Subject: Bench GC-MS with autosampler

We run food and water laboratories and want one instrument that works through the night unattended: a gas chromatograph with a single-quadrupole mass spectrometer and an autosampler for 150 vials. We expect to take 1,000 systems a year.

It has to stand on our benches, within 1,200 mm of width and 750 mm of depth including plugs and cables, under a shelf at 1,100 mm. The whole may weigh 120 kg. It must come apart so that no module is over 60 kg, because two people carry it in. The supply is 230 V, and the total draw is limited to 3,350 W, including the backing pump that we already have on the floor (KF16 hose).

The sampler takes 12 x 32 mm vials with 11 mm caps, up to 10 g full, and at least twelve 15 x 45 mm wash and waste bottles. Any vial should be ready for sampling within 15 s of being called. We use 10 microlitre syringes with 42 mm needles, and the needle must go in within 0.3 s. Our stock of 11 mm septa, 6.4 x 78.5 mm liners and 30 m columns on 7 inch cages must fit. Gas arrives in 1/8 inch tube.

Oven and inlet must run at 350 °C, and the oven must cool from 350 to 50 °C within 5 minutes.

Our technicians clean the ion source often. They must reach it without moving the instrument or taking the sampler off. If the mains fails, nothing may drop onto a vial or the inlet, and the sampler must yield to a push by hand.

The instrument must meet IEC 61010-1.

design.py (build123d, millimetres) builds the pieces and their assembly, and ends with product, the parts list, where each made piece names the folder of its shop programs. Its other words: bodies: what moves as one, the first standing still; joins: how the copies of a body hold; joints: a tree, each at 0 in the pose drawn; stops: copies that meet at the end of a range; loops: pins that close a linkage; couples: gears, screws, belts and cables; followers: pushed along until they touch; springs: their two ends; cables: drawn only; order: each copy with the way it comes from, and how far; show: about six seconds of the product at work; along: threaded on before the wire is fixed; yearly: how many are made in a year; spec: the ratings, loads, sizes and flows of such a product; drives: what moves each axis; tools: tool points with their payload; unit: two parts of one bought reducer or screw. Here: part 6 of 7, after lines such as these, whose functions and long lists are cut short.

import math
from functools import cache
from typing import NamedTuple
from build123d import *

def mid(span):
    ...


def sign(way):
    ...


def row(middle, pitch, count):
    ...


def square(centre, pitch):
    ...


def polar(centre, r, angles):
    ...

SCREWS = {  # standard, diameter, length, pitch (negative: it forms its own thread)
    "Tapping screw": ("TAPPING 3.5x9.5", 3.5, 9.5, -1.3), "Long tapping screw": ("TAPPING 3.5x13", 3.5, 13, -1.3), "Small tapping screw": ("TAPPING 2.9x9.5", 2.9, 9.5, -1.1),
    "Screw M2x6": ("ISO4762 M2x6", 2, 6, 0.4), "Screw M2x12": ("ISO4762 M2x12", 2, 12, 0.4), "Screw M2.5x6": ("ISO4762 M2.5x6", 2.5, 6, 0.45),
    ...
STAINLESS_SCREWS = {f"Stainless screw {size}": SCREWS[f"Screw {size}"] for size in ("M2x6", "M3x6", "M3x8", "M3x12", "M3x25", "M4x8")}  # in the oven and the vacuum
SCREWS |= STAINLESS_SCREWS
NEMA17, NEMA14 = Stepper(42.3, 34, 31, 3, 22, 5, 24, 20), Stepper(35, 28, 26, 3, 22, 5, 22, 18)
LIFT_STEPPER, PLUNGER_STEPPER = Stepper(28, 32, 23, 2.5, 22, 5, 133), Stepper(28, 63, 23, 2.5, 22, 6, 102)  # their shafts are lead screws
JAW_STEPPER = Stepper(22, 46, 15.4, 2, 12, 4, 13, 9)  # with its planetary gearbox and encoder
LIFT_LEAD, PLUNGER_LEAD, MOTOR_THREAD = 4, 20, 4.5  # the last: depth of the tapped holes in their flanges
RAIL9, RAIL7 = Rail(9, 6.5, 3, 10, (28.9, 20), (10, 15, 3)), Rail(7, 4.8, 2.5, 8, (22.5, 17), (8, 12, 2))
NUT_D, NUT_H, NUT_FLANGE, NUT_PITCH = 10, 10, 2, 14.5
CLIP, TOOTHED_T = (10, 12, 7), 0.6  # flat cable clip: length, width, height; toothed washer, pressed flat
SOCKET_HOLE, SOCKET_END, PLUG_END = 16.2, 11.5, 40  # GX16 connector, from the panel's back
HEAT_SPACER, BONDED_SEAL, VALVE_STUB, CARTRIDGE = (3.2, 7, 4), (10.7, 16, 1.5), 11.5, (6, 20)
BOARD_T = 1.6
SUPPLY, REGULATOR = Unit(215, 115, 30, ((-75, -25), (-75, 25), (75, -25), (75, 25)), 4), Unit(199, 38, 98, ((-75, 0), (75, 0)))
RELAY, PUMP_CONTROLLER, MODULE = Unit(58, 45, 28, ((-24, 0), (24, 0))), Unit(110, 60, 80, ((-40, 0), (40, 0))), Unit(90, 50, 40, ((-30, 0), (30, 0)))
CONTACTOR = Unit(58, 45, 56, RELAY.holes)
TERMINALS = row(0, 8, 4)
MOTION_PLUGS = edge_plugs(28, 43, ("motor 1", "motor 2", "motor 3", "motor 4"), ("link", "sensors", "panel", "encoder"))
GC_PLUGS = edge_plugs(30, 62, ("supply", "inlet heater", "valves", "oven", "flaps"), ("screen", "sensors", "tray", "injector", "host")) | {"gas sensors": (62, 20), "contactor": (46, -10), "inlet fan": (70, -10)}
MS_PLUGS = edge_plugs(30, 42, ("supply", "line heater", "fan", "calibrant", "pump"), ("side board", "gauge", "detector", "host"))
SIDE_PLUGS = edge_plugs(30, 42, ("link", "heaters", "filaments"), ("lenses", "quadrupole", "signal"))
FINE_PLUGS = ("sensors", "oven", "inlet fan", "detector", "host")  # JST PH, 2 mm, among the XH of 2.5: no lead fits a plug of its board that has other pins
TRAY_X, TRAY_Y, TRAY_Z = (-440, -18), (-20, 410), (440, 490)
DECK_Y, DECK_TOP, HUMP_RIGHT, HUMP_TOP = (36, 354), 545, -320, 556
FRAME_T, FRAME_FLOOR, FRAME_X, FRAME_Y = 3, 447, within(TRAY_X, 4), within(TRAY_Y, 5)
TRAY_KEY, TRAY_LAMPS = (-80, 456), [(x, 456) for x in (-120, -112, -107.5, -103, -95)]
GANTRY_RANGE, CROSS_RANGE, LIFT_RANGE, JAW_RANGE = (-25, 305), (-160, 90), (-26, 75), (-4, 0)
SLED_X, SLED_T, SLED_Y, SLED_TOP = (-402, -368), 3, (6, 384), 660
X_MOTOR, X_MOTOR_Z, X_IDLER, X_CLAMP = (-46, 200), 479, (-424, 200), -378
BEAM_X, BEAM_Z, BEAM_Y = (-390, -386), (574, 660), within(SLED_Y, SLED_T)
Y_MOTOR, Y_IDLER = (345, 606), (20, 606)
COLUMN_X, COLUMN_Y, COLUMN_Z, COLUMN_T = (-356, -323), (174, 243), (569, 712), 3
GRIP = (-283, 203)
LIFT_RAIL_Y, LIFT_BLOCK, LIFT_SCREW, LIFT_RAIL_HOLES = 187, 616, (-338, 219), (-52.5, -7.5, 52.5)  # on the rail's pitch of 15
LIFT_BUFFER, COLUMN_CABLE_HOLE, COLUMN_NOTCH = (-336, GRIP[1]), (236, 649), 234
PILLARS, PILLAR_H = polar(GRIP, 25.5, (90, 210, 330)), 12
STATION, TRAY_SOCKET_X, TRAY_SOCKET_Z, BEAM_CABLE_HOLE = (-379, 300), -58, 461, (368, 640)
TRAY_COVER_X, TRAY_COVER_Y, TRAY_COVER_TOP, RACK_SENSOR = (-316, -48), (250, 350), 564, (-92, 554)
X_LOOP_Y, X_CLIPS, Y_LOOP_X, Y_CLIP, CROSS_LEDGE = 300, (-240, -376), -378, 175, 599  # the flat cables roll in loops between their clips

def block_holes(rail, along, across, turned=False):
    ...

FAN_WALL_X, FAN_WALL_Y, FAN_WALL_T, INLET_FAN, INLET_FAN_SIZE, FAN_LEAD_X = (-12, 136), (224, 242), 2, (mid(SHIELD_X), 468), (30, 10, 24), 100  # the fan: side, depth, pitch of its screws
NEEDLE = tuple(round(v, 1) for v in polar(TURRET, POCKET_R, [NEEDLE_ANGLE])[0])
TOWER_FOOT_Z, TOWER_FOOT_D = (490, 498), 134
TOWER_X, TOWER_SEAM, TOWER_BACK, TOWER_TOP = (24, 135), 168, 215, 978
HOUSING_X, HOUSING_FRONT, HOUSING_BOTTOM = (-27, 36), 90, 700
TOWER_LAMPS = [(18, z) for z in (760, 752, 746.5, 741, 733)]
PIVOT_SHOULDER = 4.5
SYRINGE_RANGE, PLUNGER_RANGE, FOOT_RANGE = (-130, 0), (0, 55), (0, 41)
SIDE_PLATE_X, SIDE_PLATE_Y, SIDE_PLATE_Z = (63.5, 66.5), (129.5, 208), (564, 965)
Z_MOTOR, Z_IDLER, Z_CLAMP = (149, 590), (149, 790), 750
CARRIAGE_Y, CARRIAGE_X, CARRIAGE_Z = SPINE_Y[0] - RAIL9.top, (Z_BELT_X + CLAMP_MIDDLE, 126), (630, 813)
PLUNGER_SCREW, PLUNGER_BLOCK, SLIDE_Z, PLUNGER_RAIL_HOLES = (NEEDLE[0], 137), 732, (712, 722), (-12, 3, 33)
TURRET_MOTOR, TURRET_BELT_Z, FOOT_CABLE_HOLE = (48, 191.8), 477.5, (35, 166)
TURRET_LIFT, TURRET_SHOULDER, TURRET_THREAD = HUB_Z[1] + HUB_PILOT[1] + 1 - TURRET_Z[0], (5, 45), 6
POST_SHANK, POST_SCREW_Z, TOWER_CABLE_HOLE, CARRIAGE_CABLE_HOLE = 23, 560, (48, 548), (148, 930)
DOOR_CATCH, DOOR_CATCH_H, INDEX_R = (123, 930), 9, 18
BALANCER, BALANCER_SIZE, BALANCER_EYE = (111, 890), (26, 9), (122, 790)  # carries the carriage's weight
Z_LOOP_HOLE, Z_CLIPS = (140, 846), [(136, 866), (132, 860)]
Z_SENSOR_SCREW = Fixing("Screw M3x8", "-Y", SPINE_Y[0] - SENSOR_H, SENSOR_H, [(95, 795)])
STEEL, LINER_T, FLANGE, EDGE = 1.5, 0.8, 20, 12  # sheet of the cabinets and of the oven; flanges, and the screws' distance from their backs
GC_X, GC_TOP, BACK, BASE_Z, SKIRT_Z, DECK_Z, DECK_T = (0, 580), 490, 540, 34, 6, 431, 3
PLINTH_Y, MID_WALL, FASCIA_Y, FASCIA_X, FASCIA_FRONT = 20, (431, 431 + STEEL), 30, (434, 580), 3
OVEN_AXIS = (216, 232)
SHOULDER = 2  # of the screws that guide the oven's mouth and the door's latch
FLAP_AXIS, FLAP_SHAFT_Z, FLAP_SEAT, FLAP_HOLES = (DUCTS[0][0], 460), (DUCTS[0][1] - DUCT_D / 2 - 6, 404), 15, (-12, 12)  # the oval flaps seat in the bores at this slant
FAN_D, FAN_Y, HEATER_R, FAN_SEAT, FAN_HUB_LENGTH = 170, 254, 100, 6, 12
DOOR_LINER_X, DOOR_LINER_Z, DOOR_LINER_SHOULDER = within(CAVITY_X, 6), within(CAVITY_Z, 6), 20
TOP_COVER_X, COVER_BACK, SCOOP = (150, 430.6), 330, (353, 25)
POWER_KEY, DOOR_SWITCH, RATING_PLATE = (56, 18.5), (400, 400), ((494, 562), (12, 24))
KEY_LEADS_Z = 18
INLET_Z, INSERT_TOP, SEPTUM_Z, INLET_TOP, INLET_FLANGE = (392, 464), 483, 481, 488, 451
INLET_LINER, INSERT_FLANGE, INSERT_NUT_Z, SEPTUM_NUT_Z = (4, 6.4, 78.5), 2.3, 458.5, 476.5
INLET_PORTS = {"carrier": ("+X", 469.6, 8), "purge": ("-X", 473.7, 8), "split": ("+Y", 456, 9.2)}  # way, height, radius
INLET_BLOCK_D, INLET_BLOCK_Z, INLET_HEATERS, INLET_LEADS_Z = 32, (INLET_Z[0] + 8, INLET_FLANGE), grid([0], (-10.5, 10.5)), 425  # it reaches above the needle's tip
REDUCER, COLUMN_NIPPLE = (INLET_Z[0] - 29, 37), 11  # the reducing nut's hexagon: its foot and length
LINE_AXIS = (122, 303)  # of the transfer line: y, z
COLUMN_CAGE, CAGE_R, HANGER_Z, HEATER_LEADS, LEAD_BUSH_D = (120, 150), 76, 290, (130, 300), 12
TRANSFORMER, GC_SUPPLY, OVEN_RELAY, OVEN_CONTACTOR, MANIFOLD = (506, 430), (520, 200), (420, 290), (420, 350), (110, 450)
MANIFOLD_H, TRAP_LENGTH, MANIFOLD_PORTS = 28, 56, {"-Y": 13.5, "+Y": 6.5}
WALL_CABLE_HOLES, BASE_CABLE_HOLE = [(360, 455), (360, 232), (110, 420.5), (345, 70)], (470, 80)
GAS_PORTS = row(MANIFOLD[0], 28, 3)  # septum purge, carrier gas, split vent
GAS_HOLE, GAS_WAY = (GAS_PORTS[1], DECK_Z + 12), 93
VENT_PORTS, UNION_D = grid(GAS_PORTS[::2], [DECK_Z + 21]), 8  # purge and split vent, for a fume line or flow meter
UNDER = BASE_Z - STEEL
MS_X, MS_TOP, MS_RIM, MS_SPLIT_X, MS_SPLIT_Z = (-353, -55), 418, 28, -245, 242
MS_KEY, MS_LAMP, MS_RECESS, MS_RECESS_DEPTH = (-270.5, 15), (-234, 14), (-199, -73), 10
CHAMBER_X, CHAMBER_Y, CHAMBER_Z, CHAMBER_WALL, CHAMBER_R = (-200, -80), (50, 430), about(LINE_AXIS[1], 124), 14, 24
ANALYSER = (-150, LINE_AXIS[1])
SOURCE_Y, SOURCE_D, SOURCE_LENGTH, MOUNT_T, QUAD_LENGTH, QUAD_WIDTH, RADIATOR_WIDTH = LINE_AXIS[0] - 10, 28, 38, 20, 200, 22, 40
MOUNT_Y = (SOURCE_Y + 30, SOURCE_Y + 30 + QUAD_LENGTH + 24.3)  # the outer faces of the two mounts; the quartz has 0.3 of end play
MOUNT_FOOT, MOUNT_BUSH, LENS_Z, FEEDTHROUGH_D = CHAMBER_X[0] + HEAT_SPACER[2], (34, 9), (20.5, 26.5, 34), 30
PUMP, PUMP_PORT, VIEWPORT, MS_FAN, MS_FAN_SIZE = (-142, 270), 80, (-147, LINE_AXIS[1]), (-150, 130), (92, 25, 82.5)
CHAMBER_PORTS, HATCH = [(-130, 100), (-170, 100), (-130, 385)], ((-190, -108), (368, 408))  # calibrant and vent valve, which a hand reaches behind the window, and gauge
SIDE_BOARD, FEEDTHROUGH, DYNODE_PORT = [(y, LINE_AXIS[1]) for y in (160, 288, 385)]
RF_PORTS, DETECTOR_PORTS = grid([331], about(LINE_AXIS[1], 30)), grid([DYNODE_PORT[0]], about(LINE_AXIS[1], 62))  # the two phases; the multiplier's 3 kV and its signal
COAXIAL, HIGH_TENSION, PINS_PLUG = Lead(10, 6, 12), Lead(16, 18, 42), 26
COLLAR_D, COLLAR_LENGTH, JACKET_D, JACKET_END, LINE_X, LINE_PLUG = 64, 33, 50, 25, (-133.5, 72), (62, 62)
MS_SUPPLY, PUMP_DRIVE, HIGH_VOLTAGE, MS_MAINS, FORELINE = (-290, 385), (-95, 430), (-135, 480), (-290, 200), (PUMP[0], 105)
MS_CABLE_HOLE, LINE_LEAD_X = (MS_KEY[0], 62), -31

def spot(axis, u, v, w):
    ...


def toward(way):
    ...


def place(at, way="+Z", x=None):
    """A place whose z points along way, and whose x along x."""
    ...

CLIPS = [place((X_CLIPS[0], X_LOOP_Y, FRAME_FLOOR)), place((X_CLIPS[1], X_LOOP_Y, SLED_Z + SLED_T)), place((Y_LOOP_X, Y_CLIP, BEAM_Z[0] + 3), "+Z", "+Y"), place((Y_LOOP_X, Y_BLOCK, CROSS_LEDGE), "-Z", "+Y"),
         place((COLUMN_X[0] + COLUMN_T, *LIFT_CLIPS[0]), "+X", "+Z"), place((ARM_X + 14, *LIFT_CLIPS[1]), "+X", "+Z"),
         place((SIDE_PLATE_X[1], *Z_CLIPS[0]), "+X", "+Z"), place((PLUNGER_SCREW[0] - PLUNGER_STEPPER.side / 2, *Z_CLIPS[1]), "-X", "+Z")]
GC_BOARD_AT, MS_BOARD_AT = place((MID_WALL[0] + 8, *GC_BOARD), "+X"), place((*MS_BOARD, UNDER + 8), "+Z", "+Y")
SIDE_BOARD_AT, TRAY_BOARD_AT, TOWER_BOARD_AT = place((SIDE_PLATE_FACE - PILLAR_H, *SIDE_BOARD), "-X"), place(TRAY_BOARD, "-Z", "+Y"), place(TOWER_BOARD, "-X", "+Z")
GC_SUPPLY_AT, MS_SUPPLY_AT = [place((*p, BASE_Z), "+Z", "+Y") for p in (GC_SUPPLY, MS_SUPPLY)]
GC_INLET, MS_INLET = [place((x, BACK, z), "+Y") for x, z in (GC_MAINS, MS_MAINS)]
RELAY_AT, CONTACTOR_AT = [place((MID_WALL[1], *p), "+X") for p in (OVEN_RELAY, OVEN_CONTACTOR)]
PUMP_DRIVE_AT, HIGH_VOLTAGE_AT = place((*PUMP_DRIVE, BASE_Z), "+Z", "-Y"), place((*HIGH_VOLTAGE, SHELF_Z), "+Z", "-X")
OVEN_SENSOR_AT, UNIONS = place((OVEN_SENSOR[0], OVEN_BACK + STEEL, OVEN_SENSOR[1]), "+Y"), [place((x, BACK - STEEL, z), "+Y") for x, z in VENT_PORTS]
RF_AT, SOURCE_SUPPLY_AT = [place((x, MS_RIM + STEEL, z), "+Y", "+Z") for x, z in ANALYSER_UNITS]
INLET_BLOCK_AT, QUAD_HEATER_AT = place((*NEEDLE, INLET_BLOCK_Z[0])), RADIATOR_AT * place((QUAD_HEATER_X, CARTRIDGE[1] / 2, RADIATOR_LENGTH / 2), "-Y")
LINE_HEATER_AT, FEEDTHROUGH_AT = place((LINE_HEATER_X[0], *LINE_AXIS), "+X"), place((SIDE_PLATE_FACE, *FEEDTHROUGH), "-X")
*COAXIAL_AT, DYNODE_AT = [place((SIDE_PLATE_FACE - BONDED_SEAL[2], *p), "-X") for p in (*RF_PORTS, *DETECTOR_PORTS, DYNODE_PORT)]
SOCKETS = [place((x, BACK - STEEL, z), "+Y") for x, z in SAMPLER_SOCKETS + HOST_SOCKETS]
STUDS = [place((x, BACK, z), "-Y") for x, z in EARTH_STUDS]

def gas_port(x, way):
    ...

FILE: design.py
# ---------------------------------------------------------------- cables and gas lines
def cable(d, finish, *route):
    """route: points, runs of points, and the names of the bodies that carry the points after them."""
    body, points = "frame", []
    for item in route:
        if isinstance(item, str):
            body = item
        else:
            points += [(body, Vector(p)) for p in (item if isinstance(item, list) else [item])]
    legs = [b - a for (_, a), (_, b) in zip(points, points[1:])]
    ways = [min(pair, key=lambda leg: leg.length).normalized() for pair in zip([legs[0], *legs], [*legs, legs[-1]])]
    return {"d": d, "finish": finish, "through": [[body, [round(v, 1) for v in p], [round(v, 3) for v in way]] for (body, p), way in zip(points, ways)]}


def pair(d, finish, starts, *route):
    """The two leads of a part, each from its own pin and then side by side."""
    moved = lambda item, by: item if isinstance(item, str) else [moved(p, by) for p in item] if isinstance(item, list) else Vector(item) + Vector(by, by, by)
    return [cable(d, finish, start, *[moved(item, side * 0.3 * d) for item in route]) for start, side in zip(starts, (-1, 1))]


def lead(at, x=0, y=0, z=0, length=16):
    """Two points that leave a place along its z."""
    return [(at * Pos(x, y, z + out)).position for out in (0, length)]


def plug(at, plugs, name):
    return lead(at, *plugs[name], BOARD_T)


def pins(at, plugs, name, count, *numbers):
    """Where leads leave the numbered pins of a plug that has count of them."""
    return [lead(at, row(plugs[name][0], 2 if name in FINE_PLUGS else 2.5, count)[n - 1], plugs[name][1], BOARD_T) for n in numbers]


def vacuum_pin(number):
    """The inner end of one of the feedthrough's outer 16 pins."""
    return [spot("X", *polar(FEEDTHROUGH, 12, [22.5 * number])[0], CHAMBER_X[0] + out) for out in (8, 11)]


def terminal(at, unit, number):
    return lead(at, unit.length / 2 - 7, TERMINALS[number], unit.height - 7, 24)


def passing(way, u, v, w, length=14):
    """Two points on either side of a hole."""
    return [spot(way, u, v, w + sign(way) * side * length / 2) for side in (-1, 1)]


def clipped(clip, layer, way):
    """Two points at the ends of a flat cable clip; layer: the cable's place in the stack."""
    return [(clip * Pos(way * side * (CLIP[0] / 2 + 0.5), 0, CLIP[2] / 2 + layer)).position for side in (-1, 1)]


def rolling(centre, out, across, r):
    """The half turn of a flat cable's loop, which rolls along out at half the speed of its axis."""
    centre, out, across = Vector(centre), toward(out), toward(across)
    turn = [centre + out * r * math.sin(k * math.pi / 4) - across * r * math.cos(k * math.pi / 4) for k in range(5)]
    return [turn[0] - out * 3, *turn, turn[-1] - out * 3]


def by_hinge(k, z):
    """A cable's way up to the side plate's hinge and forward along the plate, so that the plate swings with it."""
    x = -254 - 5 * k
    return [(x, 405, 205), (x, 446, 228), (x, 446, z - 18), (x, 420, z)]


def loom(*items):
    """Cables, pairs and lists of both, as one list."""
    return [one for item in items for one in (loom(*item) if isinstance(item, list) else [item])]


MAINS, POWER, SIGNAL, FLAT, EARTH, COPPER = "black rubber", "#30323a plastic", "#77797d plastic", "#c98b3a plastic", "#7da32a plastic", "copper"
GLASS_BRAID, HIGH_VOLTS = "#d8d2c0 felt", "#a3261e plastic"
GC_BOARD_WAY = [passing("-X", *p, MID_WALL[0]) for p in WALL_CABLE_HOLES]
PRIMARY, SECONDARY = [(TRANSFORMER[0] + side, TRANSFORMER[1] - 62, 110) for side in (-10, 14)]
GC_CABLES = [
    [cable(6, MAINS, start, *above, passing("-Z", BASE_CABLE_HOLE[0], BASE_CABLE_HOLE[1] + side, BASE_Z), (430, 66 + side, 17), (110, 56 + side, 17),
            (POWER_KEY[0] - side, 34, KEY_LEADS_Z), (POWER_KEY[0] - side, 15, KEY_LEADS_Z))
     for side, start, above in ((-3.2, lead(GC_INLET, z=-26, length=-16), [(480, 380, 200), (468, 110, 120)]), (3.2, PRIMARY, [(486, 330, 110), (478, 120, 110)]))],
    [cable(3, EARTH, lead(inlet, -15, 0, -26, -12), lead(stud, 34, 0, 8, 0)[0], lead(stud, 24, 0, STEEL + 2, 0)[0], lead(stud, 18, 0, STEEL + 2, 0)[0]) for inlet, stud in zip((GC_INLET, MS_INLET), STUDS)],

    cable(6, MAINS, PRIMARY, (496, 345, 135), (520, 360, 230), (530, 420, 325), terminal(CONTACTOR_AT, CONTACTOR, 0)[::-1]),
    cable(6, MAINS, terminal(CONTACTOR_AT, CONTACTOR, 1), (520, 470, 330), (505, 465, 285), terminal(RELAY_AT, RELAY, 0)[::-1]),
    pair(1.5, SIGNAL, pins(GC_BOARD_AT, GC_PLUGS, "contactor", 2, 1, 2), (490, 330, 345), (515, 410, 366), terminal(CONTACTOR_AT, CONTACTOR, 3)[::-1]),
    pair(1.2, SIGNAL, pins(GC_BOARD_AT, GC_PLUGS, "inlet fan", 2, 1, 2), (474, 310, 420), [p + Vector(0, -8.5, 0) for p in GC_BOARD_WAY[0]], (300, 350, 455), (190, 350, 452), (118, 350, 447),
         [(FAN_LEAD_X, y, z) for y, z in ((338, 447), (322, 447), (300, 449))], (92, 250, 456), (INLET_FAN[0] - INLET_FAN_SIZE[0] / 2, 231, 462)),
    cable(6, POWER, SECONDARY, (524, 340, 150), terminal(GC_SUPPLY_AT, REGULATOR, 3)[::-1]),
    cable(5, GLASS_BRAID, terminal(RELAY_AT, RELAY, 1), (474, 385, 245), GC_BOARD_WAY[1], (330, 350, 232), (300, 350, 240), (215, 350, 305), (135, 338, 303),
          passing("-Y", *HEATER_LEADS, 284, 56), (124, 240, 285), (OVEN_AXIS[0] - HEATER_R - 5, 221, 260), (OVEN_AXIS[0] - HEATER_R, 220, OVEN_AXIS[1] + 7)),
    cable(5, MAINS, terminal(RELAY_AT, RELAY, 2), (480, 395, 245), [p + Vector(0, 6, 0) for p in GC_BOARD_WAY[1]], (300, 366, 232), (268, 366, 232)),
    cable(4, SIGNAL, plug(GC_BOARD_AT, GC_PLUGS, "oven"), (474, 330, 300), terminal(RELAY_AT, RELAY, 3)[::-1]),
    cable(5, POWER, terminal(GC_SUPPLY_AT, REGULATOR, 0), (500, 200, 230), plug(GC_BOARD_AT, GC_PLUGS, "supply")[::-1]),
    cable(4, SIGNAL, terminal(GC_SUPPLY_AT, REGULATOR, 2), (510, 200, 240), plug(GC_BOARD_AT, GC_PLUGS, "supply")[::-1]),
    cable(4, POWER, plug(GC_BOARD_AT, GC_PLUGS, "flaps"), (470, 330, 420), GC_BOARD_WAY[0], (378, 420, 452), (FLAP_AXIS[0] + NEMA17.side / 2, FLAP_AXIS[1], 452)),
    [pair(1.5, SIGNAL, pins(GC_BOARD_AT, GC_PLUGS, "valves", 6, 2 * k + 1, 2 * k + 2), (476, 320, 420), [p + Vector(0, 4 * k - 4, 5) for p in GC_BOARD_WAY[0]], (220, 385, 474), (x, 415, 476), (x, MANIFOLD[1] - 9.5, 476))
     for k, x in enumerate(GAS_PORTS)],
    [pair(1.2, SIGNAL, pins(GC_BOARD_AT, GC_PLUGS, "gas sensors", 8, 2 * k + 3, 2 * k + 4), (480, 315, 420), [p + Vector(0, 4 * k - 4, -5) for p in GC_BOARD_WAY[0]], (220, 382, 468), (x, 412, 470), (x, MANIFOLD[1] - 9.5, 470))
     for k, x in enumerate(GAS_PORTS)],
    [pair(d, GLASS_BRAID, pins(GC_BOARD_AT, GC_PLUGS, *socket), (470, 120, 390), [p + Vector(0, *shift) for p in GC_BOARD_WAY[2]], [(x, NEEDLE[1] + 28 * side, 423) for x in (150, 118)],
          [(NEEDLE[0], NEEDLE[1] + r * side, z) for r, z in ((22, INLET_LEADS_Z), (13, INLET_LEADS_Z), (10.5, INLET_BLOCK_Z[0] + CARTRIDGE[1]))])
     for d, socket, side, shift in ((1.2, ("inlet heater", 2, 1, 2), -1, (-1.5, 1)), (1.2, ("inlet heater", 2, 1, 2), 1, (1.5, 1)), (0.8, ("sensors", 6, 3, 4), 1, (0, 2.3)))],  # two cartridges, and the Pt100 in one
    pair(1.2, SIGNAL, pins(GC_BOARD_AT, GC_PLUGS, "sensors", 6, 5, 6), (462, 120, 420), [p + Vector(0, 0, -1.5) for p in GC_BOARD_WAY[2]], (422.5, 100, 421), (DOOR_SWITCH[0], 88, 423), (DOOR_SWITCH[0], 76, 412), (DOOR_SWITCH[0], 70, 402)),
    pair(1.2, SIGNAL, pins(GC_BOARD_AT, GC_PLUGS, "sensors", 6, 1, 2), (468, 200, 330), (452, 300, 220), (448, 338, 90), GC_BOARD_WAY[3], (250, 345, 70), lead(OVEN_SENSOR_AT, z=14, length=12)[::-1]),
    pair(1, FLAT, pins(GC_BOARD_AT, GC_PLUGS, "screen", 5, 1, 2), (500, 80, 360), passing("-Y", 507, 345, FASCIA_Y), (507, -10, 343)),
    pair(1.2, SIGNAL, pins(GC_BOARD_AT, GC_PLUGS, "screen", 5, 2, 5), (520, 70, 400), passing("-Y", 528, 401, FASCIA_Y), (548, 14, 401.5), (550, 6, 401.5)),
    [cable(5, POWER, plug(GC_BOARD_AT, GC_PLUGS, name), (at.position.X, 330, 430), lead(at, z=-12, length=-30)[::-1]) for name, at in zip(("tray", "injector", "host"), SOCKETS)],
    cable(3.2, COPPER, (GAS_HOLE[0], BACK + 25, GAS_HOLE[1]), passing("-Y", *GAS_HOLE, BACK), lead(gas_port(GAS_PORTS[1], "+Y"), z=12)[::-1]),  # carrier gas, from its cylinder
    [cable(1.6, "stainless steel", lead(gas_port(x, "-Y"), z=start, length=8), passing("-Y", GAS_WAY + side, DECK_Z + 2.5, COVER_BACK), [(GAS_WAY + side, y, DECK_Z + 2.5) for y in (220, 182)],
            (NEEDLE[0] + 2.4 * side - 4, 168, DECK_Z + 2.5), [(NEEDLE[0] + 2.4 * side, y, DECK_Z + rise) for y, rise in ((159, 2.5), (155.5, 6), (155.5, 11), (155.5, 22))], *turn,
            lead(place((*NEEDLE, INLET_PORTS[name][1]), INLET_PORTS[name][0]), z=INLET_PORTS[name][2], length=6)[::-1])
     for name, x, start, side, turn in zip(("purge", "carrier", "split"), GAS_PORTS, (12, 12, TRAP_LENGTH), (-3, 0, 3),
                                           ([(97, 150, 468), (91, 132, 473)], [(114, 153, 467.5), (128, 132, 469.6)], [(111, 155, 456), (110, 150, 456.5)]))],
    [cable(1.6, "stainless steel", lead(gas_port(x, "+Y"), z=12, length=6), lead(at, z=-16, length=-6)[::-1]) for x, at in zip(GAS_PORTS[::2], UNIONS)],  # purge and split, to their outside ports
    cable(0.5, FLAT, (*NEEDLE, INLET_Z[0] + 5), (*NEEDLE, REDUCER[0] - COLUMN_NIPPLE - 6), (*NEEDLE, 320), (128, 126, 250), (OVEN_AXIS[0] - CAGE_R - 5, 128, 214)),  # the column's ends: in the liner,
    cable(0.5, FLAT, (OVEN_AXIS[0], 130, 295.5), [(x, *LINE_AXIS) for x in (120, LINE_X[1] + 6, LINE_X[0] - 2)])]  # and in the ion source
MS_CABLES = [
    [cable(6, MAINS, start, *above, passing("-Z", MS_CABLE_HOLE[0] + side, MS_CABLE_HOLE[1], BASE_Z), [(MS_KEY[0] + side, y, z) for y, z in ((46, KEY_LEADS_Z), (24, KEY_LEADS_Z), (15, MS_KEY[1] + 1))])
     for side, start, above in ((-3.2, lead(MS_INLET, z=-26, length=-16), [(-320, 380, 170), (-285, 95, 100)]), (3.2, terminal(MS_SUPPLY_AT, SUPPLY, 3), [(-300, 380, 120), (-266, 95, 100)]))],
    cable(5, POWER, terminal(MS_SUPPLY_AT, SUPPLY, 0), (-256, 400, 110), (-290, 170, 90), plug(MS_BOARD_AT, MS_PLUGS, "supply")[::-1]),
    cable(5, POWER, terminal(MS_SUPPLY_AT, SUPPLY, 1), (-200, 450, 150), terminal(PUMP_DRIVE_AT, PUMP_CONTROLLER, 0)[::-1]),
    [cable(4, POWER, terminal(MS_SUPPLY_AT, SUPPLY, 1), (-305, 380, 150), (at.position.X - 6, 150, at.position.Z + 20), terminal(at, MODULE, 3)[::-1]) for at in (RF_AT, SOURCE_SUPPLY_AT)],
    cable(4, SIGNAL, plug(MS_BOARD_AT, MS_PLUGS, "pump"), (-225, 330, 130), (-150, 375, 150), terminal(PUMP_DRIVE_AT, PUMP_CONTROLLER, 1)[::-1]),
    cable(6, POWER, terminal(PUMP_DRIVE_AT, PUMP_CONTROLLER, 3), (-76, 330, 120), (-78, 285, 95), (PUMP[0] + 46, PUMP[1], 95)),
    pair(1.5, SIGNAL, pins(MS_BOARD_AT, MS_PLUGS, "fan", 2, 1, 2), (-225, 70, 100), (MS_FAN[0] - 46, 44, 110)),
    cable(4, POWER, plug(MS_BOARD_AT, MS_PLUGS, "side board"), (-310, 200, 150), by_hinge(0, 350), (-254, 170, 350), plug(SIDE_BOARD_AT, SIDE_PLUGS, "link")[::-1]),
    cable(4, SIGNAL, plug(MS_BOARD_AT, MS_PLUGS, "host"), (-325, 400, 215), lead(SOCKETS[3], z=-12, length=-30)[::-1]),
    cable(4, SIGNAL, plug(MS_BOARD_AT, MS_PLUGS, "detector"), (-240, 420, 170), (-230, 490, 240), (-205, 490, 310), terminal(HIGH_VOLTAGE_AT, MODULE, 0)[::-1]),
    [cable(4, HIGH_VOLTS, terminal(HIGH_VOLTAGE_AT, MODULE, n), (-205, 472, 322), (-270, 465, at.position.Z), (at.position.X - size.end - 28, 410, at.position.Z), lead(at, z=size.end, length=12)[::-1])
     for n, at, size in ((3, DYNODE_AT, HIGH_TENSION), (2, COAXIAL_AT[2], COAXIAL))],  # 10 kV and 3 kV
    [cable(4, HIGH_VOLTS, terminal(RF_AT, MODULE, n), (-250, 160, 200), by_hinge(4 + n, at.position.Z), (-274, 355, at.position.Z), lead(at, z=COAXIAL.end, length=12)[::-1]) for n, at in enumerate(COAXIAL_AT[:2])],
    cable(5, POWER, terminal(SOURCE_SUPPLY_AT, MODULE, 0), (-300, 160, 200), by_hinge(8, 296), (-285, 320, 296), lead(FEEDTHROUGH_AT, y=4, z=PINS_PLUG)[::-1]),
    [cable(4, SIGNAL, terminal(at, MODULE, number), (at.position.X - 10, 160, 196), by_hinge(k, z), (-254 - 5 * k, 230, z), plug(SIDE_BOARD_AT, SIDE_PLUGS, name)[::-1])
     for name, at, number, k, z in (("quadrupole", RF_AT, 2, 1, 256), ("lenses", SOURCE_SUPPLY_AT, 2, 2, 256), ("filaments", SOURCE_SUPPLY_AT, 1, 3, 345))],
    cable(4, SIGNAL, plug(SIDE_BOARD_AT, SIDE_PLUGS, "heaters"), (-254, 190, 335), (-260, 265, 312), lead(FEEDTHROUGH_AT, y=-4, z=PINS_PLUG)[::-1]),
    cable(3, SIGNAL, plug(SIDE_BOARD_AT, SIDE_PLUGS, "signal"), (-250, 220, 275), (-268, 355, 330), lead(COAXIAL_AT[3], z=COAXIAL.end, length=12)[::-1]),
    [cable(4, SIGNAL, plug(MS_BOARD_AT, MS_PLUGS, name), (-232, 400, 150), (-226, y, 225), (-226, y, 300), (-212, y, 372), *way) for name, y, way in (
        ("calibrant", 452, [(-175, 400, 378), (-135, 150, 388), (CHAMBER_PORTS[0][0], CHAMBER_PORTS[0][1] + 13, 388)]),
        ("gauge", 458, [(-150, 430, 388), (CHAMBER_PORTS[2][0], CHAMBER_PORTS[2][1] + 18, 388)]))],  # behind the hinge
    cable(6, "#ecebe5 plastic", plug(MS_BOARD_AT, MS_PLUGS, "line heater"), (-150, 80, 62), passing("+X", *LINE_PLUG, MS_X[1] - 2, 22), (-42, 44, 86), (-43, 30, 150), (-50, 52, 222), (LINE_LEAD_X - 8, 108, 248),
          [(LINE_LEAD_X, LINE_AXIS[0], LINE_AXIS[1] - r) for r in (JACKET_D / 2 + 12, JACKET_D / 2, 10)]),
    pair(0.8, SIGNAL, pins(MS_BOARD_AT, MS_PLUGS, "gauge", 3, 1, 2), (-290, 100, 70), passing("-Z", MS_CABLE_HOLE[0], MS_CABLE_HOLE[1] + 5, BASE_Z), (MS_KEY[0], 56, 13), passing("-Y", MS_KEY[0], KEY_LEADS_Z - 5, MS_RIM, 10),
          (MS_KEY[0] + 16, 20, 14), (MS_LAMP[0], 14, MS_LAMP[1]), (MS_LAMP[0], 6, MS_LAMP[1])),
    [pair(1, GLASS_BRAID, [vacuum_pin(n) for n in numbers], *way) for numbers, way in (
        ((5, 6), [(-186, 200, 329), (-168, 150, 336), (-160, 136, 325), (ANALYSER[0] - 4, SOURCE_Y + 11.5, ANALYSER[1] + 21)]),  # filaments
        ((10, 11), [(-186, 200, 277), (-168, 150, 270), (-160, 136, 281), (ANALYSER[0] - 4, SOURCE_Y + 11.5, ANALYSER[1] - 21)]),
        ((12, 13), [(-184, 200, 269), (-178, 140, 269), (-178, 138, 288), (-176, 108, 296), (ANALYSER[0] - SOURCE_D / 2 - 2.5, SOURCE_Y - 4, ANALYSER[1])]),  # heaters
        ((0, 15), [(-184, 300, 330), (-165, 285, 336), (-140, 268, 336), lead(QUAD_HEATER_AT, z=CARTRIDGE[1], length=10)[::-1]]))],
    [cable(1, GLASS_BRAID, lead(at, z=-VALVE_STUB - size.ceramic - 4, length=-3), *way) for at, size, way in (
        *[(at, COAXIAL, [(-178, RF_PORTS[0][0], ANALYSER[1] + 3 * side), (ANALYSER[0] - 7.8, RF_PORTS[0][0], ANALYSER[1] + 2 * side)]) for at, side in zip(COAXIAL_AT, (-1, 1))],  # quadrupole
        *[(at, COAXIAL, [(-158, MOUNT_Y[1] + 16, ANALYSER[1] + 33 * side), (ANALYSER[0], MOUNT_Y[1] + 16, ANALYSER[1] + end)]) for at, side, end in zip(COAXIAL_AT[2:], (-1, 1), (-17, 26))],  # multiplier
        (DYNODE_AT, HIGH_TENSION, [(ANALYSER[0] - 17, *DYNODE_PORT)]))],
    cable(1, GLASS_BRAID, vacuum_pin(4), (-184, 200, 337), (-178, 140, 337), (-176, 138, 318), (-172, 94, 308), (ANALYSER[0], SOURCE_Y - 15, ANALYSER[1])),  # repeller
    [cable(1, GLASS_BRAID, vacuum_pin(n), (-182, 200, 340), (-160, 168, 342), (ANALYSER[0], SOURCE_Y + max(z, 23), ANALYSER[1] + 36), [(ANALYSER[0], SOURCE_Y + z, ANALYSER[1] + r) for r in (20, 9)])
     for n, z in enumerate(LENS_Z, 1)],
    cable(28, "#c9c6bd plastic", (PUMP[0], PUMP[1] + 75, FORELINE[1]), passing("+Y", *FORELINE, BACK, 40))]  # hose to the backing pump on the floor
TRAY_RISER, PANEL_PINS, FLAT_T = (SLED_X[0] - 3, SLED_Y[1] + 0.5), (2, 4, 5, 6, 3), 0.3


def gantry_loop(layer):
    """Along the frame's floor, under the sled, and back to its top: 225 long between the clips, which are 170 apart at most."""
    x, z, r = FRAME_X[0] + 6 + layer, FRAME_FLOOR + CLIP[2] / 2 + layer, 11 - layer
    return [(-405, X_LOOP_Y - 8, 505), [(x, X_LOOP_Y, h) for h in (484, 480, 460, 457)], [(x + out, X_LOOP_Y, z) for out in (7, 10)], clipped(CLIPS[0], layer, 1), rolling((-208, X_LOOP_Y, z + r), "+X", "+Z", r),
            "gantry", clipped(CLIPS[1], -layer, -1), (-394, X_LOOP_Y + 12, 464), (-400, 350, 465), (TRAY_RISER[0], 375, 469), [(*TRAY_RISER, h) for h in (480, 500, 620, 632)], (-404, 376, 640)]


def cross_loop(layer):
    """Along the beam's floor, under the belt, and back to the carriage's ledge: 183 long between the clips, which are 125 apart at most."""
    z, r = BEAM_Z[0] + 3 + CLIP[2] / 2 + layer, (CROSS_LEDGE - BEAM_Z[0] - 3 - CLIP[2]) / 2 - layer
    return [passing("+X", *BEAM_CABLE_HOLE, mid(BEAM_X), 12), [(Y_LOOP_X, 372, h) for h in (630, 594, 590)], [(Y_LOOP_X, y, z) for y in (364, 360)], clipped(CLIPS[2], layer, -1),
            rolling((Y_LOOP_X, 108, z + r), "-Y", "+Z", r), "cross", clipped(CLIPS[3], layer, 1), (Y_LOOP_X, 231, z + 2 * r), [(-375, COLUMN_CABLE_HOLE[0], h) for h in (603, 607, 640, 643)],
            (-369, *COLUMN_CABLE_HOLE), passing("+X", *COLUMN_CABLE_HOLE, COLUMN_X[0] + 1, 8)]


def lift_loop(layer, end):
    """Up the column and down to the arm; the loop rises into the mast."""
    return [clipped(CLIPS[4], layer, 1), rolling((-339.5, 238, 695), "+Z", "+X", 10 - layer), "lift", (-328, 226, 648), clipped(CLIPS[5], -layer, -1),
            (-325.5, 216, 608.5), (-324.8, 210.5, 612.5), (-322, 204, 614.5), (-312, GRIP[1], 617.5), (GRIP[0] - JAW_STEPPER.side / 2, GRIP[1], end)]


TRAY_CABLES = [
    cable(6, MAINS, lead(SOCKETS[0], z=PLUG_END, length=12), (400, 612, 430), (20, 590, 440), (TRAY_SOCKET_X, 480, TRAY_SOCKET_Z),
          passing("-Y", TRAY_SOCKET_X, TRAY_SOCKET_Z, TRAY_Y[1] - 6, 26), (TRAY_SOCKET_X + 2, 365, 468), (-70, 325, 500), (-300, 275, 502), plug(TRAY_BOARD_AT, MOTION_PLUGS, "link")[::-1]),
    cable(4, POWER, plug(TRAY_BOARD_AT, MOTION_PLUGS, "motor 1"), (-330, 215, 497), (-110, 240, 497), (X_MOTOR[0] - NEMA17.side / 2, X_MOTOR[1] + 8, 497)),
    pair(1.2, SIGNAL, pins(TRAY_BOARD_AT, MOTION_PLUGS, "sensors", 7, 2, 3), (-425, 100, 500), (-430.5, 76, 476), (-430.5, 72, 457), (-424, 70, 449.5)),
    [pair(d, SIGNAL, pins(TRAY_BOARD_AT, MOTION_PLUGS, "panel", 7, 1, n), (-300, 120, 500), (-70, 60, 490), (-54, 20, 476), (-60, 0, 466), (x + 8, -1, 462), (x, TRAY_Y[0] + depth + 4, z), (x, TRAY_Y[0] + depth, z))
     for (x, z), n, d, depth in ((TRAY_KEY, 7, 1.2, 12), *[(p, n, 0.8, 5) for p, n in zip(TRAY_LAMPS, PANEL_PINS)])],  # round the end of the gantry's travel
    pair(1.2, SIGNAL, pins(TRAY_BOARD_AT, MOTION_PLUGS, "sensors", 7, 2, 6), (-300, 262, 506), (-110, 266, 520), passing("+Z", RACK_SENSOR[0], 269, DECK_TOP, 10), (RACK_SENSOR[0], 264, 553)),
    [pair(FLAT_T, FLAT, pins(TRAY_BOARD_AT, MOTION_PLUGS, *socket), *gantry_loop(layer), *onward) for layer, (socket, onward) in zip(row(0, 2 * FLAT_T, 6), (  # flat cables, two layers each
        (("motor 2", 4, 1, 4), [(-404, 356, 634), (-404, Y_MOTOR[0], Y_MOTOR[1] + NEMA14.side / 2)]),
        (("sensors", 7, 2, 4), [passing("+X", *BEAM_CABLE_HOLE, mid(BEAM_X), 12), (-383, 340, 654), (-383, 60, 654), (-383, 30, 640), (-383.5, 38, 619)]),
        *[(socket, [*cross_loop(layer), *end]) for layer, (socket, end) in zip(row(0, 2 * FLAT_T, 4), (
            (("motor 3", 4, 1, 4), [clipped(CLIPS[4], -1.2, 1), (-351, 238, 700), (-351, 238, 714), (-347, LIFT_SCREW[1] + LIFT_STEPPER.side / 2, 722)]),
            (("sensors", 7, 2, 5), [(-350, 228, 660), (-350.5, LIFT_SCREW[1], 676)]),
            (("motor 4", 4, 1, 4), lift_loop(-FLAT_T, 630)), (("encoder", 6, 3, 4), lift_loop(FLAT_T, 646))))]))]]
TOWER_CABLES = [
    cable(6, MAINS, lead(SOCKETS[1], z=PLUG_END, length=12), (440, 628, 430), (130, 610, 440), (75, 570, 486), [(x, y, GC_TOP + 4.5) for x, y in ((68, 535), (67, 515), (57, 360), (56, 340))], (50, 275, 520),
          passing("-Y", *TOWER_CABLE_HOLE, TOWER_BACK - 2, 24), (44, 186, 575), (36, 186, 700), (20, 192, 770), plug(TOWER_BOARD_AT, MOTION_PLUGS, "link")[::-1]),
    cable(4, POWER, plug(TOWER_BOARD_AT, MOTION_PLUGS, "motor 1"), (32, 140, 740), (42, 150, 690), (42, 150, Z_MOTOR[1] + NEMA17.side / 2)),
    cable(4, POWER, plug(TOWER_BOARD_AT, MOTION_PLUGS, "motor 2"), (30, 160, 750), (48, 191, 690), (56, 191, TOWER_FOOT_Z[1] + NEMA14.length)),
    [pair(FLAT_T, FLAT, pins(TOWER_BOARD_AT, MOTION_PLUGS, *socket), (34, 140, 895), (46, 140, 912), [(57, Z_LOOP_HOLE[0], z) for z in (902, 897, 858, 854)], passing("+X", *Z_LOOP_HOLE, mid(SIDE_PLATE_X), 6),
          clipped(CLIPS[6], layer, 1), rolling((80.5, 134, 938), "+Z", "+X", 10.5 - layer), "syringe", clipped(CLIPS[7], layer, -1), (92, 134, z + 5), (NEEDLE[0] - PLUNGER_STEPPER.side / 2, PLUNGER_SCREW[1], z))
     for socket, layer, z in ((("motor 3", 4, 1, 4), -FLAT_T, 830), (("encoder", 6, 3, 4), FLAT_T, 842))],  # a loop 173 long between the clips, which are 138 apart at most
    cable(0.6, "stainless steel", (BALANCER_EYE[0], CARRIAGE_Y + 4, BALANCER[1] - 7), "syringe", (BALANCER_EYE[0], CARRIAGE_Y + 2, BALANCER_EYE[1] + 18)),  # the balancer's cord
    [pair(1.2, SIGNAL, pins(TOWER_BOARD_AT, MOTION_PLUGS, "sensors", 7, 2, n), (38, 165, 915), passing("+X", CARRIAGE_CABLE_HOLE[0] + 4, CARRIAGE_CABLE_HOLE[1], mid(SIDE_PLATE_X)),
          (x - 8, 164, z + rise + 12), (x, 165, z + rise)) for (x, z), rise, n in ((Z_SENSOR_SCREW.points[0], 12, 3), (DOOR_CATCH, 16, 7))],
    pair(1.2, SIGNAL, pins(TOWER_BOARD_AT, MOTION_PLUGS, "sensors", 7, 2, 4), (36, 178, 690), (36, 172, 560), (35, 167, 530), passing("-Z", *FOOT_CABLE_HOLE, mid(TOWER_FOOT_Z), 16), (34, 110, 486), (40, 62, 487), (62, 59, 487.5)),
    [pair(0.8, SIGNAL, pins(TOWER_BOARD_AT, MOTION_PLUGS, "panel", 7, 1, n), (x, 130, 770), (x, 104, z), (x, HOUSING_FRONT + 5, z)) for (x, z), n in zip(TOWER_LAMPS, PANEL_PINS)]]

# ---------------------------------------------------------------- the product
WHITE, IVORY, BEIGE, CHARCOAL, SMOKE = "#dededc plastic", "#ecebe5 plastic", "#d9d3c4 plastic", "#33353b plastic", "#0d0f15 plastic"
PAINT, GREY_PAINT, DARK_PAINT, BLACK_ANODISED = "#dededc paint", "#55575a paint", "#2c2e33 paint", "black anodised"
GALVANISED, DC01, STAINLESS, TURNED_STAINLESS = "galvanised steel DX51D", "steel DC01", "stainless steel 304", "stainless steel 303"
SHEET_ALUMINIUM, ALUMINIUM, EXTRUDED, ACETAL, COVER = "aluminium 5052-H32", "aluminium 6061-T6", "aluminium 6063-T6", "acetal (POM)", "PC-ABS V0"


def made(material, finish, *names, **more):
    return {n: {"folder": n.lower().replace(" ", "_"), "material": material, "finish": finish, **more} for n in names}


def bought(name, what, material, finish, grams, **more):
    return {name: {"bought": what, "material": material, "finish": finish, "grams": grams, **more}}


def thread(d, pitch, points, start, end, male=False, axis="Z"):
    return [{"male": male, "d": d, "pitch": pitch, "from": list(spot(axis, *p, start)), "to": list(spot(axis, *p, end))} for p in points]


CENTRE = [(0, 0)]
COARSE = {2: 0.4, 2.5: 0.45, 3: 0.5}


def stepper(case, rotor, what, m, grams, lead=0):
    screw = {"threads": thread(m.shaft, 2, CENTRE, 3, m.reach, True)} if lead else {}  # a lead screw has lead / 2 starts, listed as one thread
    return (bought(case, what, "laminated steel", "black paint", grams[0], threads=thread(m.thread, COARSE[m.thread], square((0, 0), m.pitch), 0, -MOTOR_THREAD))
            | bought(rotor, what, "stainless steel 303", "ground steel", grams[1], **screw))


def guide(name, rail, travel, grams):
    what = f"profile rail and carriage miniature {rail.width}, standard, {math.floor(travel[1] - travel[0] + rail.block[0] - 0.4)} long"
    d = rail.holes[2]
    return (bought(f"{name} rail", what, "bearing steel", "ground steel", grams[0])
            | bought(f"{name} block", what, "bearing steel", "ground steel", grams[1], threads=thread(d, COARSE[d], block_holes(rail, 0, 0), rail.top, rail.top - 1.5 * d)))


def cased(name, what, finish, grams, unit):
    return bought(name, what, "aluminium", finish, grams, threads=thread(4, 0.7, unit.holes, 0, unit.thread))


def ported(name, what, finish, grams):
    return bought(name, what, STAINLESS, finish, grams, threads=thread(10, 1.5, CENTRE, 0, -VALVE_STUB, True))


LIFT_UNIT = "lead screw stepper motor NEMA 11, 28 x 32, 0.06 N m, Tr5 lead 4, with nut"
PLUNGER_UNIT = "lead screw stepper motor NEMA 11, 28 x 51, 0.12 N m, with encoder, 6 mm screw of lead 20, with nut"
IDLER_UNIT, SYRINGE_UNIT = "toothed idler GT2, 20 teeth, on two ball bearings", "autosampler syringe 10 microlitres, 42 mm cone-tipped needle"
FAN_UNIT, PUMP_UNIT = "oven fan induction motor 230 V 60 W, 1400 rpm, long shaft with shoulder and flatted M6 end", "turbomolecular pump 255 L/s 24 V 150 W, KF16 backing port"
VALVE_UNIT, HINGE_UNIT = "proportional gas valve 24 V 2 W with pressure and flow sensors (5 V) and O-ring 4.4 x 1", "stainless precision hinge 90 long, 2.5 thick, pin 5, reamed knuckles"
PINS_UNIT = "vacuum feedthrough, 24 pins in ceramic, 500 V 5 A, flanged, with its plug"
PIECES = {
    **made(GALVANISED, "zinc steel", "GC base", "Oven back", "Mid wall", "Oven deck", "Fascia frame", "GC rear panel", "MS bulkhead", "MS rear panel", "MS shelf"),
    **made(DC01, PAINT, "GC left panel", "GC right panel", "Gas module cover", "MS base", "MS left cover"),
    **made(DC01, GREY_PAINT, "Analyser cover", "Analyser lid"),
    **made(DC01, DARK_PAINT, "Door latch"),
    **made(SHEET_ALUMINIUM, DARK_PAINT, "Lift column"),
    **made("stainless steel 430", "stainless steel", "Door strike"),
    **made(STAINLESS, "stainless steel", "Oven front", "Liner roof", "Liner floor", "Liner back", "Shroud", "Fan wheel", "Fan hub", "Intake duct", "Exhaust duct", "Flap", "Flap shaft", "Door frame", "Door liner",
           "Oven mouth", "Intake hood", "Duct flange", "Duct guard", "Door plate", "Inlet flange", "Column hanger", "Shroud post", "Hinge block", "Flange keeper", "Needle foot", "Transfer line collar", "Transfer line well"),
    **made(STAINLESS, "stainless steel", "Transfer line tube", threads=thread(6, 1, CENTRE, LINE_X[1] - LINE_X[0], LINE_X[1] - LINE_X[0] - 10, True)),
    **made(TURNED_STAINLESS, "stainless steel", "Foot rod", "Turret spindle", "Steady post"),
    **made(TURNED_STAINLESS, "stainless steel", "Mounting post", threads=thread(8, 1.25, CENTRE, -10, -POST_SHANK, True)),
    **made("stainless steel 316", "stainless steel", "Source heater block", "Repeller", "Extractor lens", "Focus lens", "Entrance lens"),
    **made("stainless steel 316", "stainless steel", "Source body", threads=thread(8, 1.25, [(0, 10)], 14, 7, axis="X")),
    **made("stainless steel 316", "stainless steel", "Interface socket", threads=thread(8, 1.25, CENTRE, -2, -6.5, True)),
    **made("stainless steel 316", "stainless steel", "Inlet body", threads=thread(12, 1, CENTRE, INLET_Z[0] + 2 - INLET_FLANGE, INLET_Z[0] + 8 - INLET_FLANGE, True)
           + thread(20, 1, CENTRE, INSERT_NUT_Z - INLET_FLANGE, INLET_Z[1] - INLET_FLANGE, True)),
    **made("stainless steel 316", "stainless steel", "Inlet insert", threads=thread(16, 1, CENTRE, SEPTUM_NUT_Z - INLET_Z[1], INSERT_TOP - 2 - INLET_Z[1], True)),
    **made(TURNED_STAINLESS, "stainless steel", "Insert nut", threads=thread(20, 1, CENTRE, 0, INLET_Z[1] - INSERT_NUT_Z)),
    **made(TURNED_STAINLESS, "stainless steel", "Septum nut", threads=thread(16, 1, CENTRE, 0, 5)),
    **made(TURNED_STAINLESS, "stainless steel", "Reducing nut", threads=thread(12, 1, CENTRE, REDUCER[1], REDUCER[1] - 7) + thread(6, 1, CENTRE, -2, -COLUMN_NIPPLE, True)),
    **made(ALUMINIUM, "aluminium", "Vacuum chamber", "Analyser plate", "Analyser mount", "Viewport frame", "Transfer line jacket", "Transfer line cap", "Inlet heater block",
           "Gas manifold", "Lift arm", "Bearing housing", "Gripper cam"),
    **made("structural steel S355", "zinc steel", "Tray bracket"),
    **made(SHEET_ALUMINIUM, "aluminium", "Tray frame", "Gantry sled", "Motor bridge", "Syringe carriage", "Inlet shield", "Inlet fan wall"),
    **made(EXTRUDED, "aluminium", "Radiator"),
    **made(SHEET_ALUMINIUM, BLACK_ANODISED, "Tower side plate"),
    **made(ALUMINIUM, BLACK_ANODISED, "Tower foot"),
    **made(SHEET_ALUMINIUM, PAINT, "Gripper bracket"),
    **made(SHEET_ALUMINIUM, "#404246 paint", "Beam blind"),
    **made(EXTRUDED, BLACK_ANODISED, "Beam", "Cross carriage", "Spine"),
    **made(COVER, WHITE, "GC plinth", "Door skin", "Fascia", "Top cover", "MS plinth", "MS lower front", "MS upper front"),
    **made(COVER, IVORY, "Bracket cover", "Tray base", "Gantry left cover", "Gantry right cover", "Carriage cover", "Mast cover", "Gripper hood", "Tower front shell", "Tower rear shell"),
    **made(COVER, BEIGE, "Tray cover"),
    **made(COVER, CHARCOAL, "Inlet cover", "MS grille"),
    **made("ABS", IVORY, "Station cover", "Rack label"),
    **made("PC", SMOKE, "MS window", "Syringe door"),
    **made("PP", "#22242a plastic", "Rack"),
    **made("PP", "#3c3e45 plastic", "Turret", "Turret dish", "Turret cap"),
    **made(ACETAL, "black plastic", "Gripper body", "Finger", "Barrel guide", "Flange holder", "Plunger slide", "Latch button", "Latch pawl"),
    **made("stainless steel 304", "stainless steel", "Foot spring"),
    **made("FR4", "green", "Motion board", "GC main board", "MS main board", "Side board"),

    **{name: {"bought": standard} for name, (standard, *_) in SCREWS.items()},
    **{name: {"bought": standard} for name, standard in {
        "Set screw": "ISO4026 M3x5", "Dowel": "ISO2338 3x12", "Drive pin": "ISO2338 3x8", "E-clip": "DIN6799 2.3",
        "Hinge pin": "ISO2338 8x12", "Stop pin": "ISO2338 6x12", "Latch nut": "ISO4035 M3", "Earth stud": "STUD M4x12", "Earth nut": "ISO4032 M4", "Clinch nut": "CLINCH M4", "Cooling fan nut": "ISO10511 M4", "Window magnet": "MAGNET 6x3",
        "Standoff": "STANDOFF M3x8",
        "Long standoff": "STANDOFF M3x16", "Bearing inner ring": "BEARING 688", "Bearing outer ring": "BEARING 688"}.items()},
    **{name: {"bought": standard, "material": STAINLESS, "finish": "stainless steel"} for name, standard in {  # unplated, for the heated zones and the vacuum
        **{name: SCREWS[name][0] for name in (*STAINLESS_SCREWS, "Screw M2x12")}, "Flap screw": SCREWS["Screw M3x6"][0],
        "Short set screw": "ISO4026 M3x3", "Stainless set screw": "ISO4026 M3x5", "Long set screw": "ISO4026 M3x12", "Repeller nut": "ISO4032 M3"}.items()},

    **bought("Turret screw", "knurled shoulder thumbscrew 5 x 45, M4", STAINLESS, "black steel", 10, threads=thread(4, 0.7, CENTRE, -TURRET_SHOULDER[1], -TURRET_SHOULDER[1] - TURRET_THREAD, True)),
    **stepper("Stepper 17", "Stepper 17 rotor", "NEMA stepper motor 17, 42 x 34, shaft 5 with flat, 0.26 N m, 1.3 A", NEMA17, (165, 55)),
    **stepper("Stepper 14", "Stepper 14 rotor", "NEMA stepper motor 14, 35 x 28, shaft 5 with flat, 0.12 N m, 1 A", NEMA14, (100, 30)),
    **stepper("Lift motor", "Lift lead screw", LIFT_UNIT, LIFT_STEPPER, (85, 42), LIFT_LEAD),
    **stepper("Plunger motor", "Plunger lead screw", PLUNGER_UNIT, PLUNGER_STEPPER, (160, 62), PLUNGER_LEAD),
    **stepper("Gripper motor", "Gripper motor shaft", "geared stepper motor NEMA 8, planetary gearbox 19:1, 0.25 N m, shaft with flat, with encoder", JAW_STEPPER, (75, 20)),
    **bought("Lift nut", LIFT_UNIT, "bronze", "brass", 6, threads=thread(LIFT_STEPPER.shaft, 2, CENTRE, 0, NUT_H + NUT_FLANGE)),
    **bought("Plunger nut", PLUNGER_UNIT, "bronze", "brass", 5, threads=thread(PLUNGER_STEPPER.shaft, 2, CENTRE, 0, NUT_H + NUT_FLANGE)),
    **guide("Gantry", RAIL9, GANTRY_RANGE, (136, 16)), **guide("Cross", RAIL9, CROSS_RANGE, (106, 16)), **guide("Syringe", RAIL9, SYRINGE_RANGE, (60, 16)),
    **guide("Lift", RAIL7, LIFT_RANGE, (27, 10)), **guide("Plunger", RAIL7, PLUNGER_RANGE, (17, 10)),
    **bought("Pulley", "timing pulley GT2, 20 teeth, 6 mm belt, bore 5", "aluminium 6061", "aluminium", 6, threads=thread(3, 0.5, [(0, 3.5)], 2.5, 8, axis="X")),
    **bought("Turret pulley", "timing pulley GT2, 80 teeth, 6 mm belt, bore 8, with an index hole", "aluminium 6061", "aluminium", 52, threads=thread(3, 0.5, [(0, 3.5)], 4, 8, axis="X")),
    **bought("Idler", IDLER_UNIT, "aluminium 6061", "aluminium", 4), **bought("Idler sleeve", IDLER_UNIT, "steel", "ground steel", 5),
    **{k: v for name, length, grams in (("Gantry", "open, 796", 6), ("Cross", "open, 690", 5), ("Syringe", "endless, 440", 3), ("Turret", "endless, 320", 2.5))  # an open belt's ends meet in its clamp; it is drawn as a closed loop
       for k, v in bought(f"{name} belt", f"timing belt GT2, 2 mm pitch, 6 wide, {length} long", "rubber", "black rubber", grams, flexible=True).items()},
    **bought("Belt clamp", "toothed clamp for a GT2 belt, 6 wide", "aluminium 6061", "aluminium", 6),
    **bought("Buffer", "rubber buffer 7 x 8 with M3 stud", "rubber", "black rubber", 1, threads=thread(3, 0.5, CENTRE, 0, -3, True)),
    **bought("Home sensor", "optical home switch, reflective, 5 V", "PC", "black plastic", 2),
    **bought("Cable clip", "flat cable clip 9 x 4.6, self-adhesive", "PA6", "black plastic", 0.5),
    **bought("Spring balancer", "constant-force spring reel 4 N, 200 of cord, 26 x 9", "stainless steel 301", "black plastic", 14),
    **bought("Balancer eye", "crimp eye for 0.6 wire rope", STAINLESS, "stainless steel", 1),
    **bought("Door catch", "magnetic catch 15 N with reed switch", "PA6", "black plastic", 6),
    **bought("Vial sensor", "optical vial sensor 5 V", "PC", "#55524a plastic", 2),
    **bought("Pillar", "hexagon standoff M3 x 12, male and female", "brass", "nickel", 2, threads=thread(3, 0.5, CENTRE, 0, -6, True) + thread(3, 0.5, CENTRE, PILLAR_H, PILLAR_H - 6)),
    **bought("Finger cap", "silicone end cap, bore 2.5", "silicone", "#23252b rubber", 0.1),
    **bought("Syringe", SYRINGE_UNIT, "glass", "clear", 8), **bought("Syringe plunger", SYRINGE_UNIT, STAINLESS, "stainless steel", 2),
    **bought("Thumbscrew", "knurled thumbscrew M3 x 8, nylon tip", STAINLESS, "stainless steel", 2, threads=thread(3, 0.5, CENTRE, 0, -8, True)),
    **bought("Post thumbscrew", "knurled thumbscrew M4 x 26", STAINLESS, "stainless steel", 6, threads=thread(4, 0.7, CENTRE, 0, -26, True)),
    **{k: v for name, shoulder in (("Shoulder screw", SHOULDER), ("Pivot screw", PIVOT_SHOULDER), ("Liner screw", DOOR_LINER_SHOULDER))
       for k, v in bought(name, f"shoulder screw 4 x {shoulder}, M3", STAINLESS, "stainless steel", 1, threads=thread(3, 0.5, CENTRE, -shoulder, -shoulder - 3, True)).items()},
    **bought("Post nut", "self-clinching nut M8", "steel", "zinc steel", 4, threads=thread(8, 1.25, CENTRE, -1.4, 7)),
    **bought("Bracket spacer", "aluminium round spacer M4 x 7, plain, outside 8", "aluminium", "aluminium", 0.8),
    **bought("Post spacer", "aluminium round spacer M8 x 7, plain, outside 18", "aluminium", "aluminium", 4.3),
    **bought("Ceramic spacer", "steatite spacer, bore 3.2, 7 across, 4 long", "ceramic", "white paint", 0.3),
    **bought("Inlet spacer", "steatite spacer, bore 3.2, 7 across, 20 long", "ceramic", "white paint", 1.6),
    **bought("Inlet insulation", "ceramic fibre sleeve 56 x 20", "ceramic fibre", "#e8e2d0 paint", 8),
    **bought("Inlet top insulation", "ceramic fibre cap 58 x 13, slit", "ceramic fibre", "#e8e2d0 paint", 6),
    **bought("Duct insulation", "ceramic fibre pipe section 70 x 12, 230 long", "ceramic fibre", "#e8e2d0 paint", 180),
    **bought("Inlet fan", "fan 30 x 10, 24 V 1.5 W, 2.3 L/s, ball bearings", "PBT", "black plastic", 9),
    **bought("Oven sensor", "Pt100 sheath probe 3 x 172, class A, to 500 C, with flange", STAINLESS, "stainless steel", 18),
    **bought("Mount insulator", "zirconia bush 34 x 9, bore 28.16", "ceramic", "white paint", 13),
    **bought("Disc spring", "disc spring DIN 2093, 8 x 3.2 x 0.3, 100 N", "stainless spring steel 301", "stainless steel", 0.1),
    **bought("Vent union", "bulkhead union M8 x 1, from 1.6 mm to 1/8 inch tube", "brass", "brass", 14, threads=thread(UNION_D, 1, CENTRE, 0, 16, True)),
    **bought("Union nut", "panel nut M8 x 1", "brass", "brass", 3, threads=thread(UNION_D, 1, CENTRE, 0, 4)),
    **bought("Earth washer", "serrated lock washer DIN 6798 A 4.3", "spring steel", "zinc steel", 0.2), **bought("Bonding washer", "serrated lock washer DIN 6798 A 3.7", "spring steel", "zinc steel", 0.1),
    **bought("Fan nut", "all-metal lock nut DIN 980 M6", STAINLESS, "stainless steel", 2.5, threads=thread(6, 1, CENTRE, 0, 6)),
    **bought("Dynode seal", "bonded seal M16, 16.7 x 24 x 1.5, FKM", "steel", "zinc steel", 2),
    **bought("Hinge washer", "thrust washer 8.4 x 14 x 1", "bronze", "brass", 0.9),
    **bought("Bonded seal", "bonded seal M10, 10.7 x 16 x 1.5, FKM", "steel", "zinc steel", 1),
    **bought("Door spacer", "nylon spacer sleeve, bore 3.1, 7 across", "PA6", "black plastic", 0.2),
    **bought("Button", "miniature panel button 5 V, snap-in", "PC", "black plastic", 0.3),
    **bought("Status lamp", "panel LED 3 mm with resistor, 5 V, snap-in", "PC", "#2a1c22 plastic", 0.2),
    **bought("Power lamp", "panel LED 6 x 6 with resistor, 24 V, snap-in", "PC", "black plastic", 0.3),
    **bought("Park key", "latching panel switch 5 V, snap-in", "PC", "#4a4a4a plastic", 3),
    **bought("GC power switch", "mains push switch 250 V 16 A", "PA6", WHITE, 12), **bought("MS power switch", "mains push switch 250 V 6 A", "PA6", "#cfc9bf plastic", 9),
    **bought("Oven door switch", "door interlock switch 24 V 3 A, plunger, positive opening, for 125 C, snap-in", "PBT", "black plastic", 12),
    **bought("Status light", "LED light bar 5 V", "acrylic", "#aeb4c0 plastic", 2),
    **bought("Touchscreen", "touchscreen 4.3 inch with cover glass, 5 V 2 W", "glass", "#0c0b10 plastic", 140),
    **bought("Foot", "rubber instrument foot 30 x 33 with M4 insert", "rubber", "black rubber", 26, threads=thread(4, 0.7, CENTRE, UNDER, UNDER - 10)),
    **bought("Oven insulation", "ceramic fibre insulation, vacuum formed", "ceramic fibre", "#e8e2d0 paint", 3300),
    **bought("Door insulation", "microporous insulation board 55 thick, stepped", "ceramic fibre", "#e8e2d0 paint", 1310),
    **bought("Door seal", "hollow knitted glass fibre seal 10 mm, 0.06 N a mm of length at 2 mm of squeeze", "glass fibre felt", "#b9b4a8 felt", 40),  # drawn solid; it gives like felt
    **bought("Oven heater", "coil heater 230 V 1600 W on ceramic posts, with thermal cut-out", "nickel-chromium", "steel", 260, threads=thread(3, 0.5, polar((0, 0), HEATER_R, (0, 90, 180, 270)), 0, 8)),
    **bought("Fan motor", FAN_UNIT, "laminated steel", "grey paint", 2300, threads=thread(4, 0.7, square((0, 0), 56), 0, -9)),
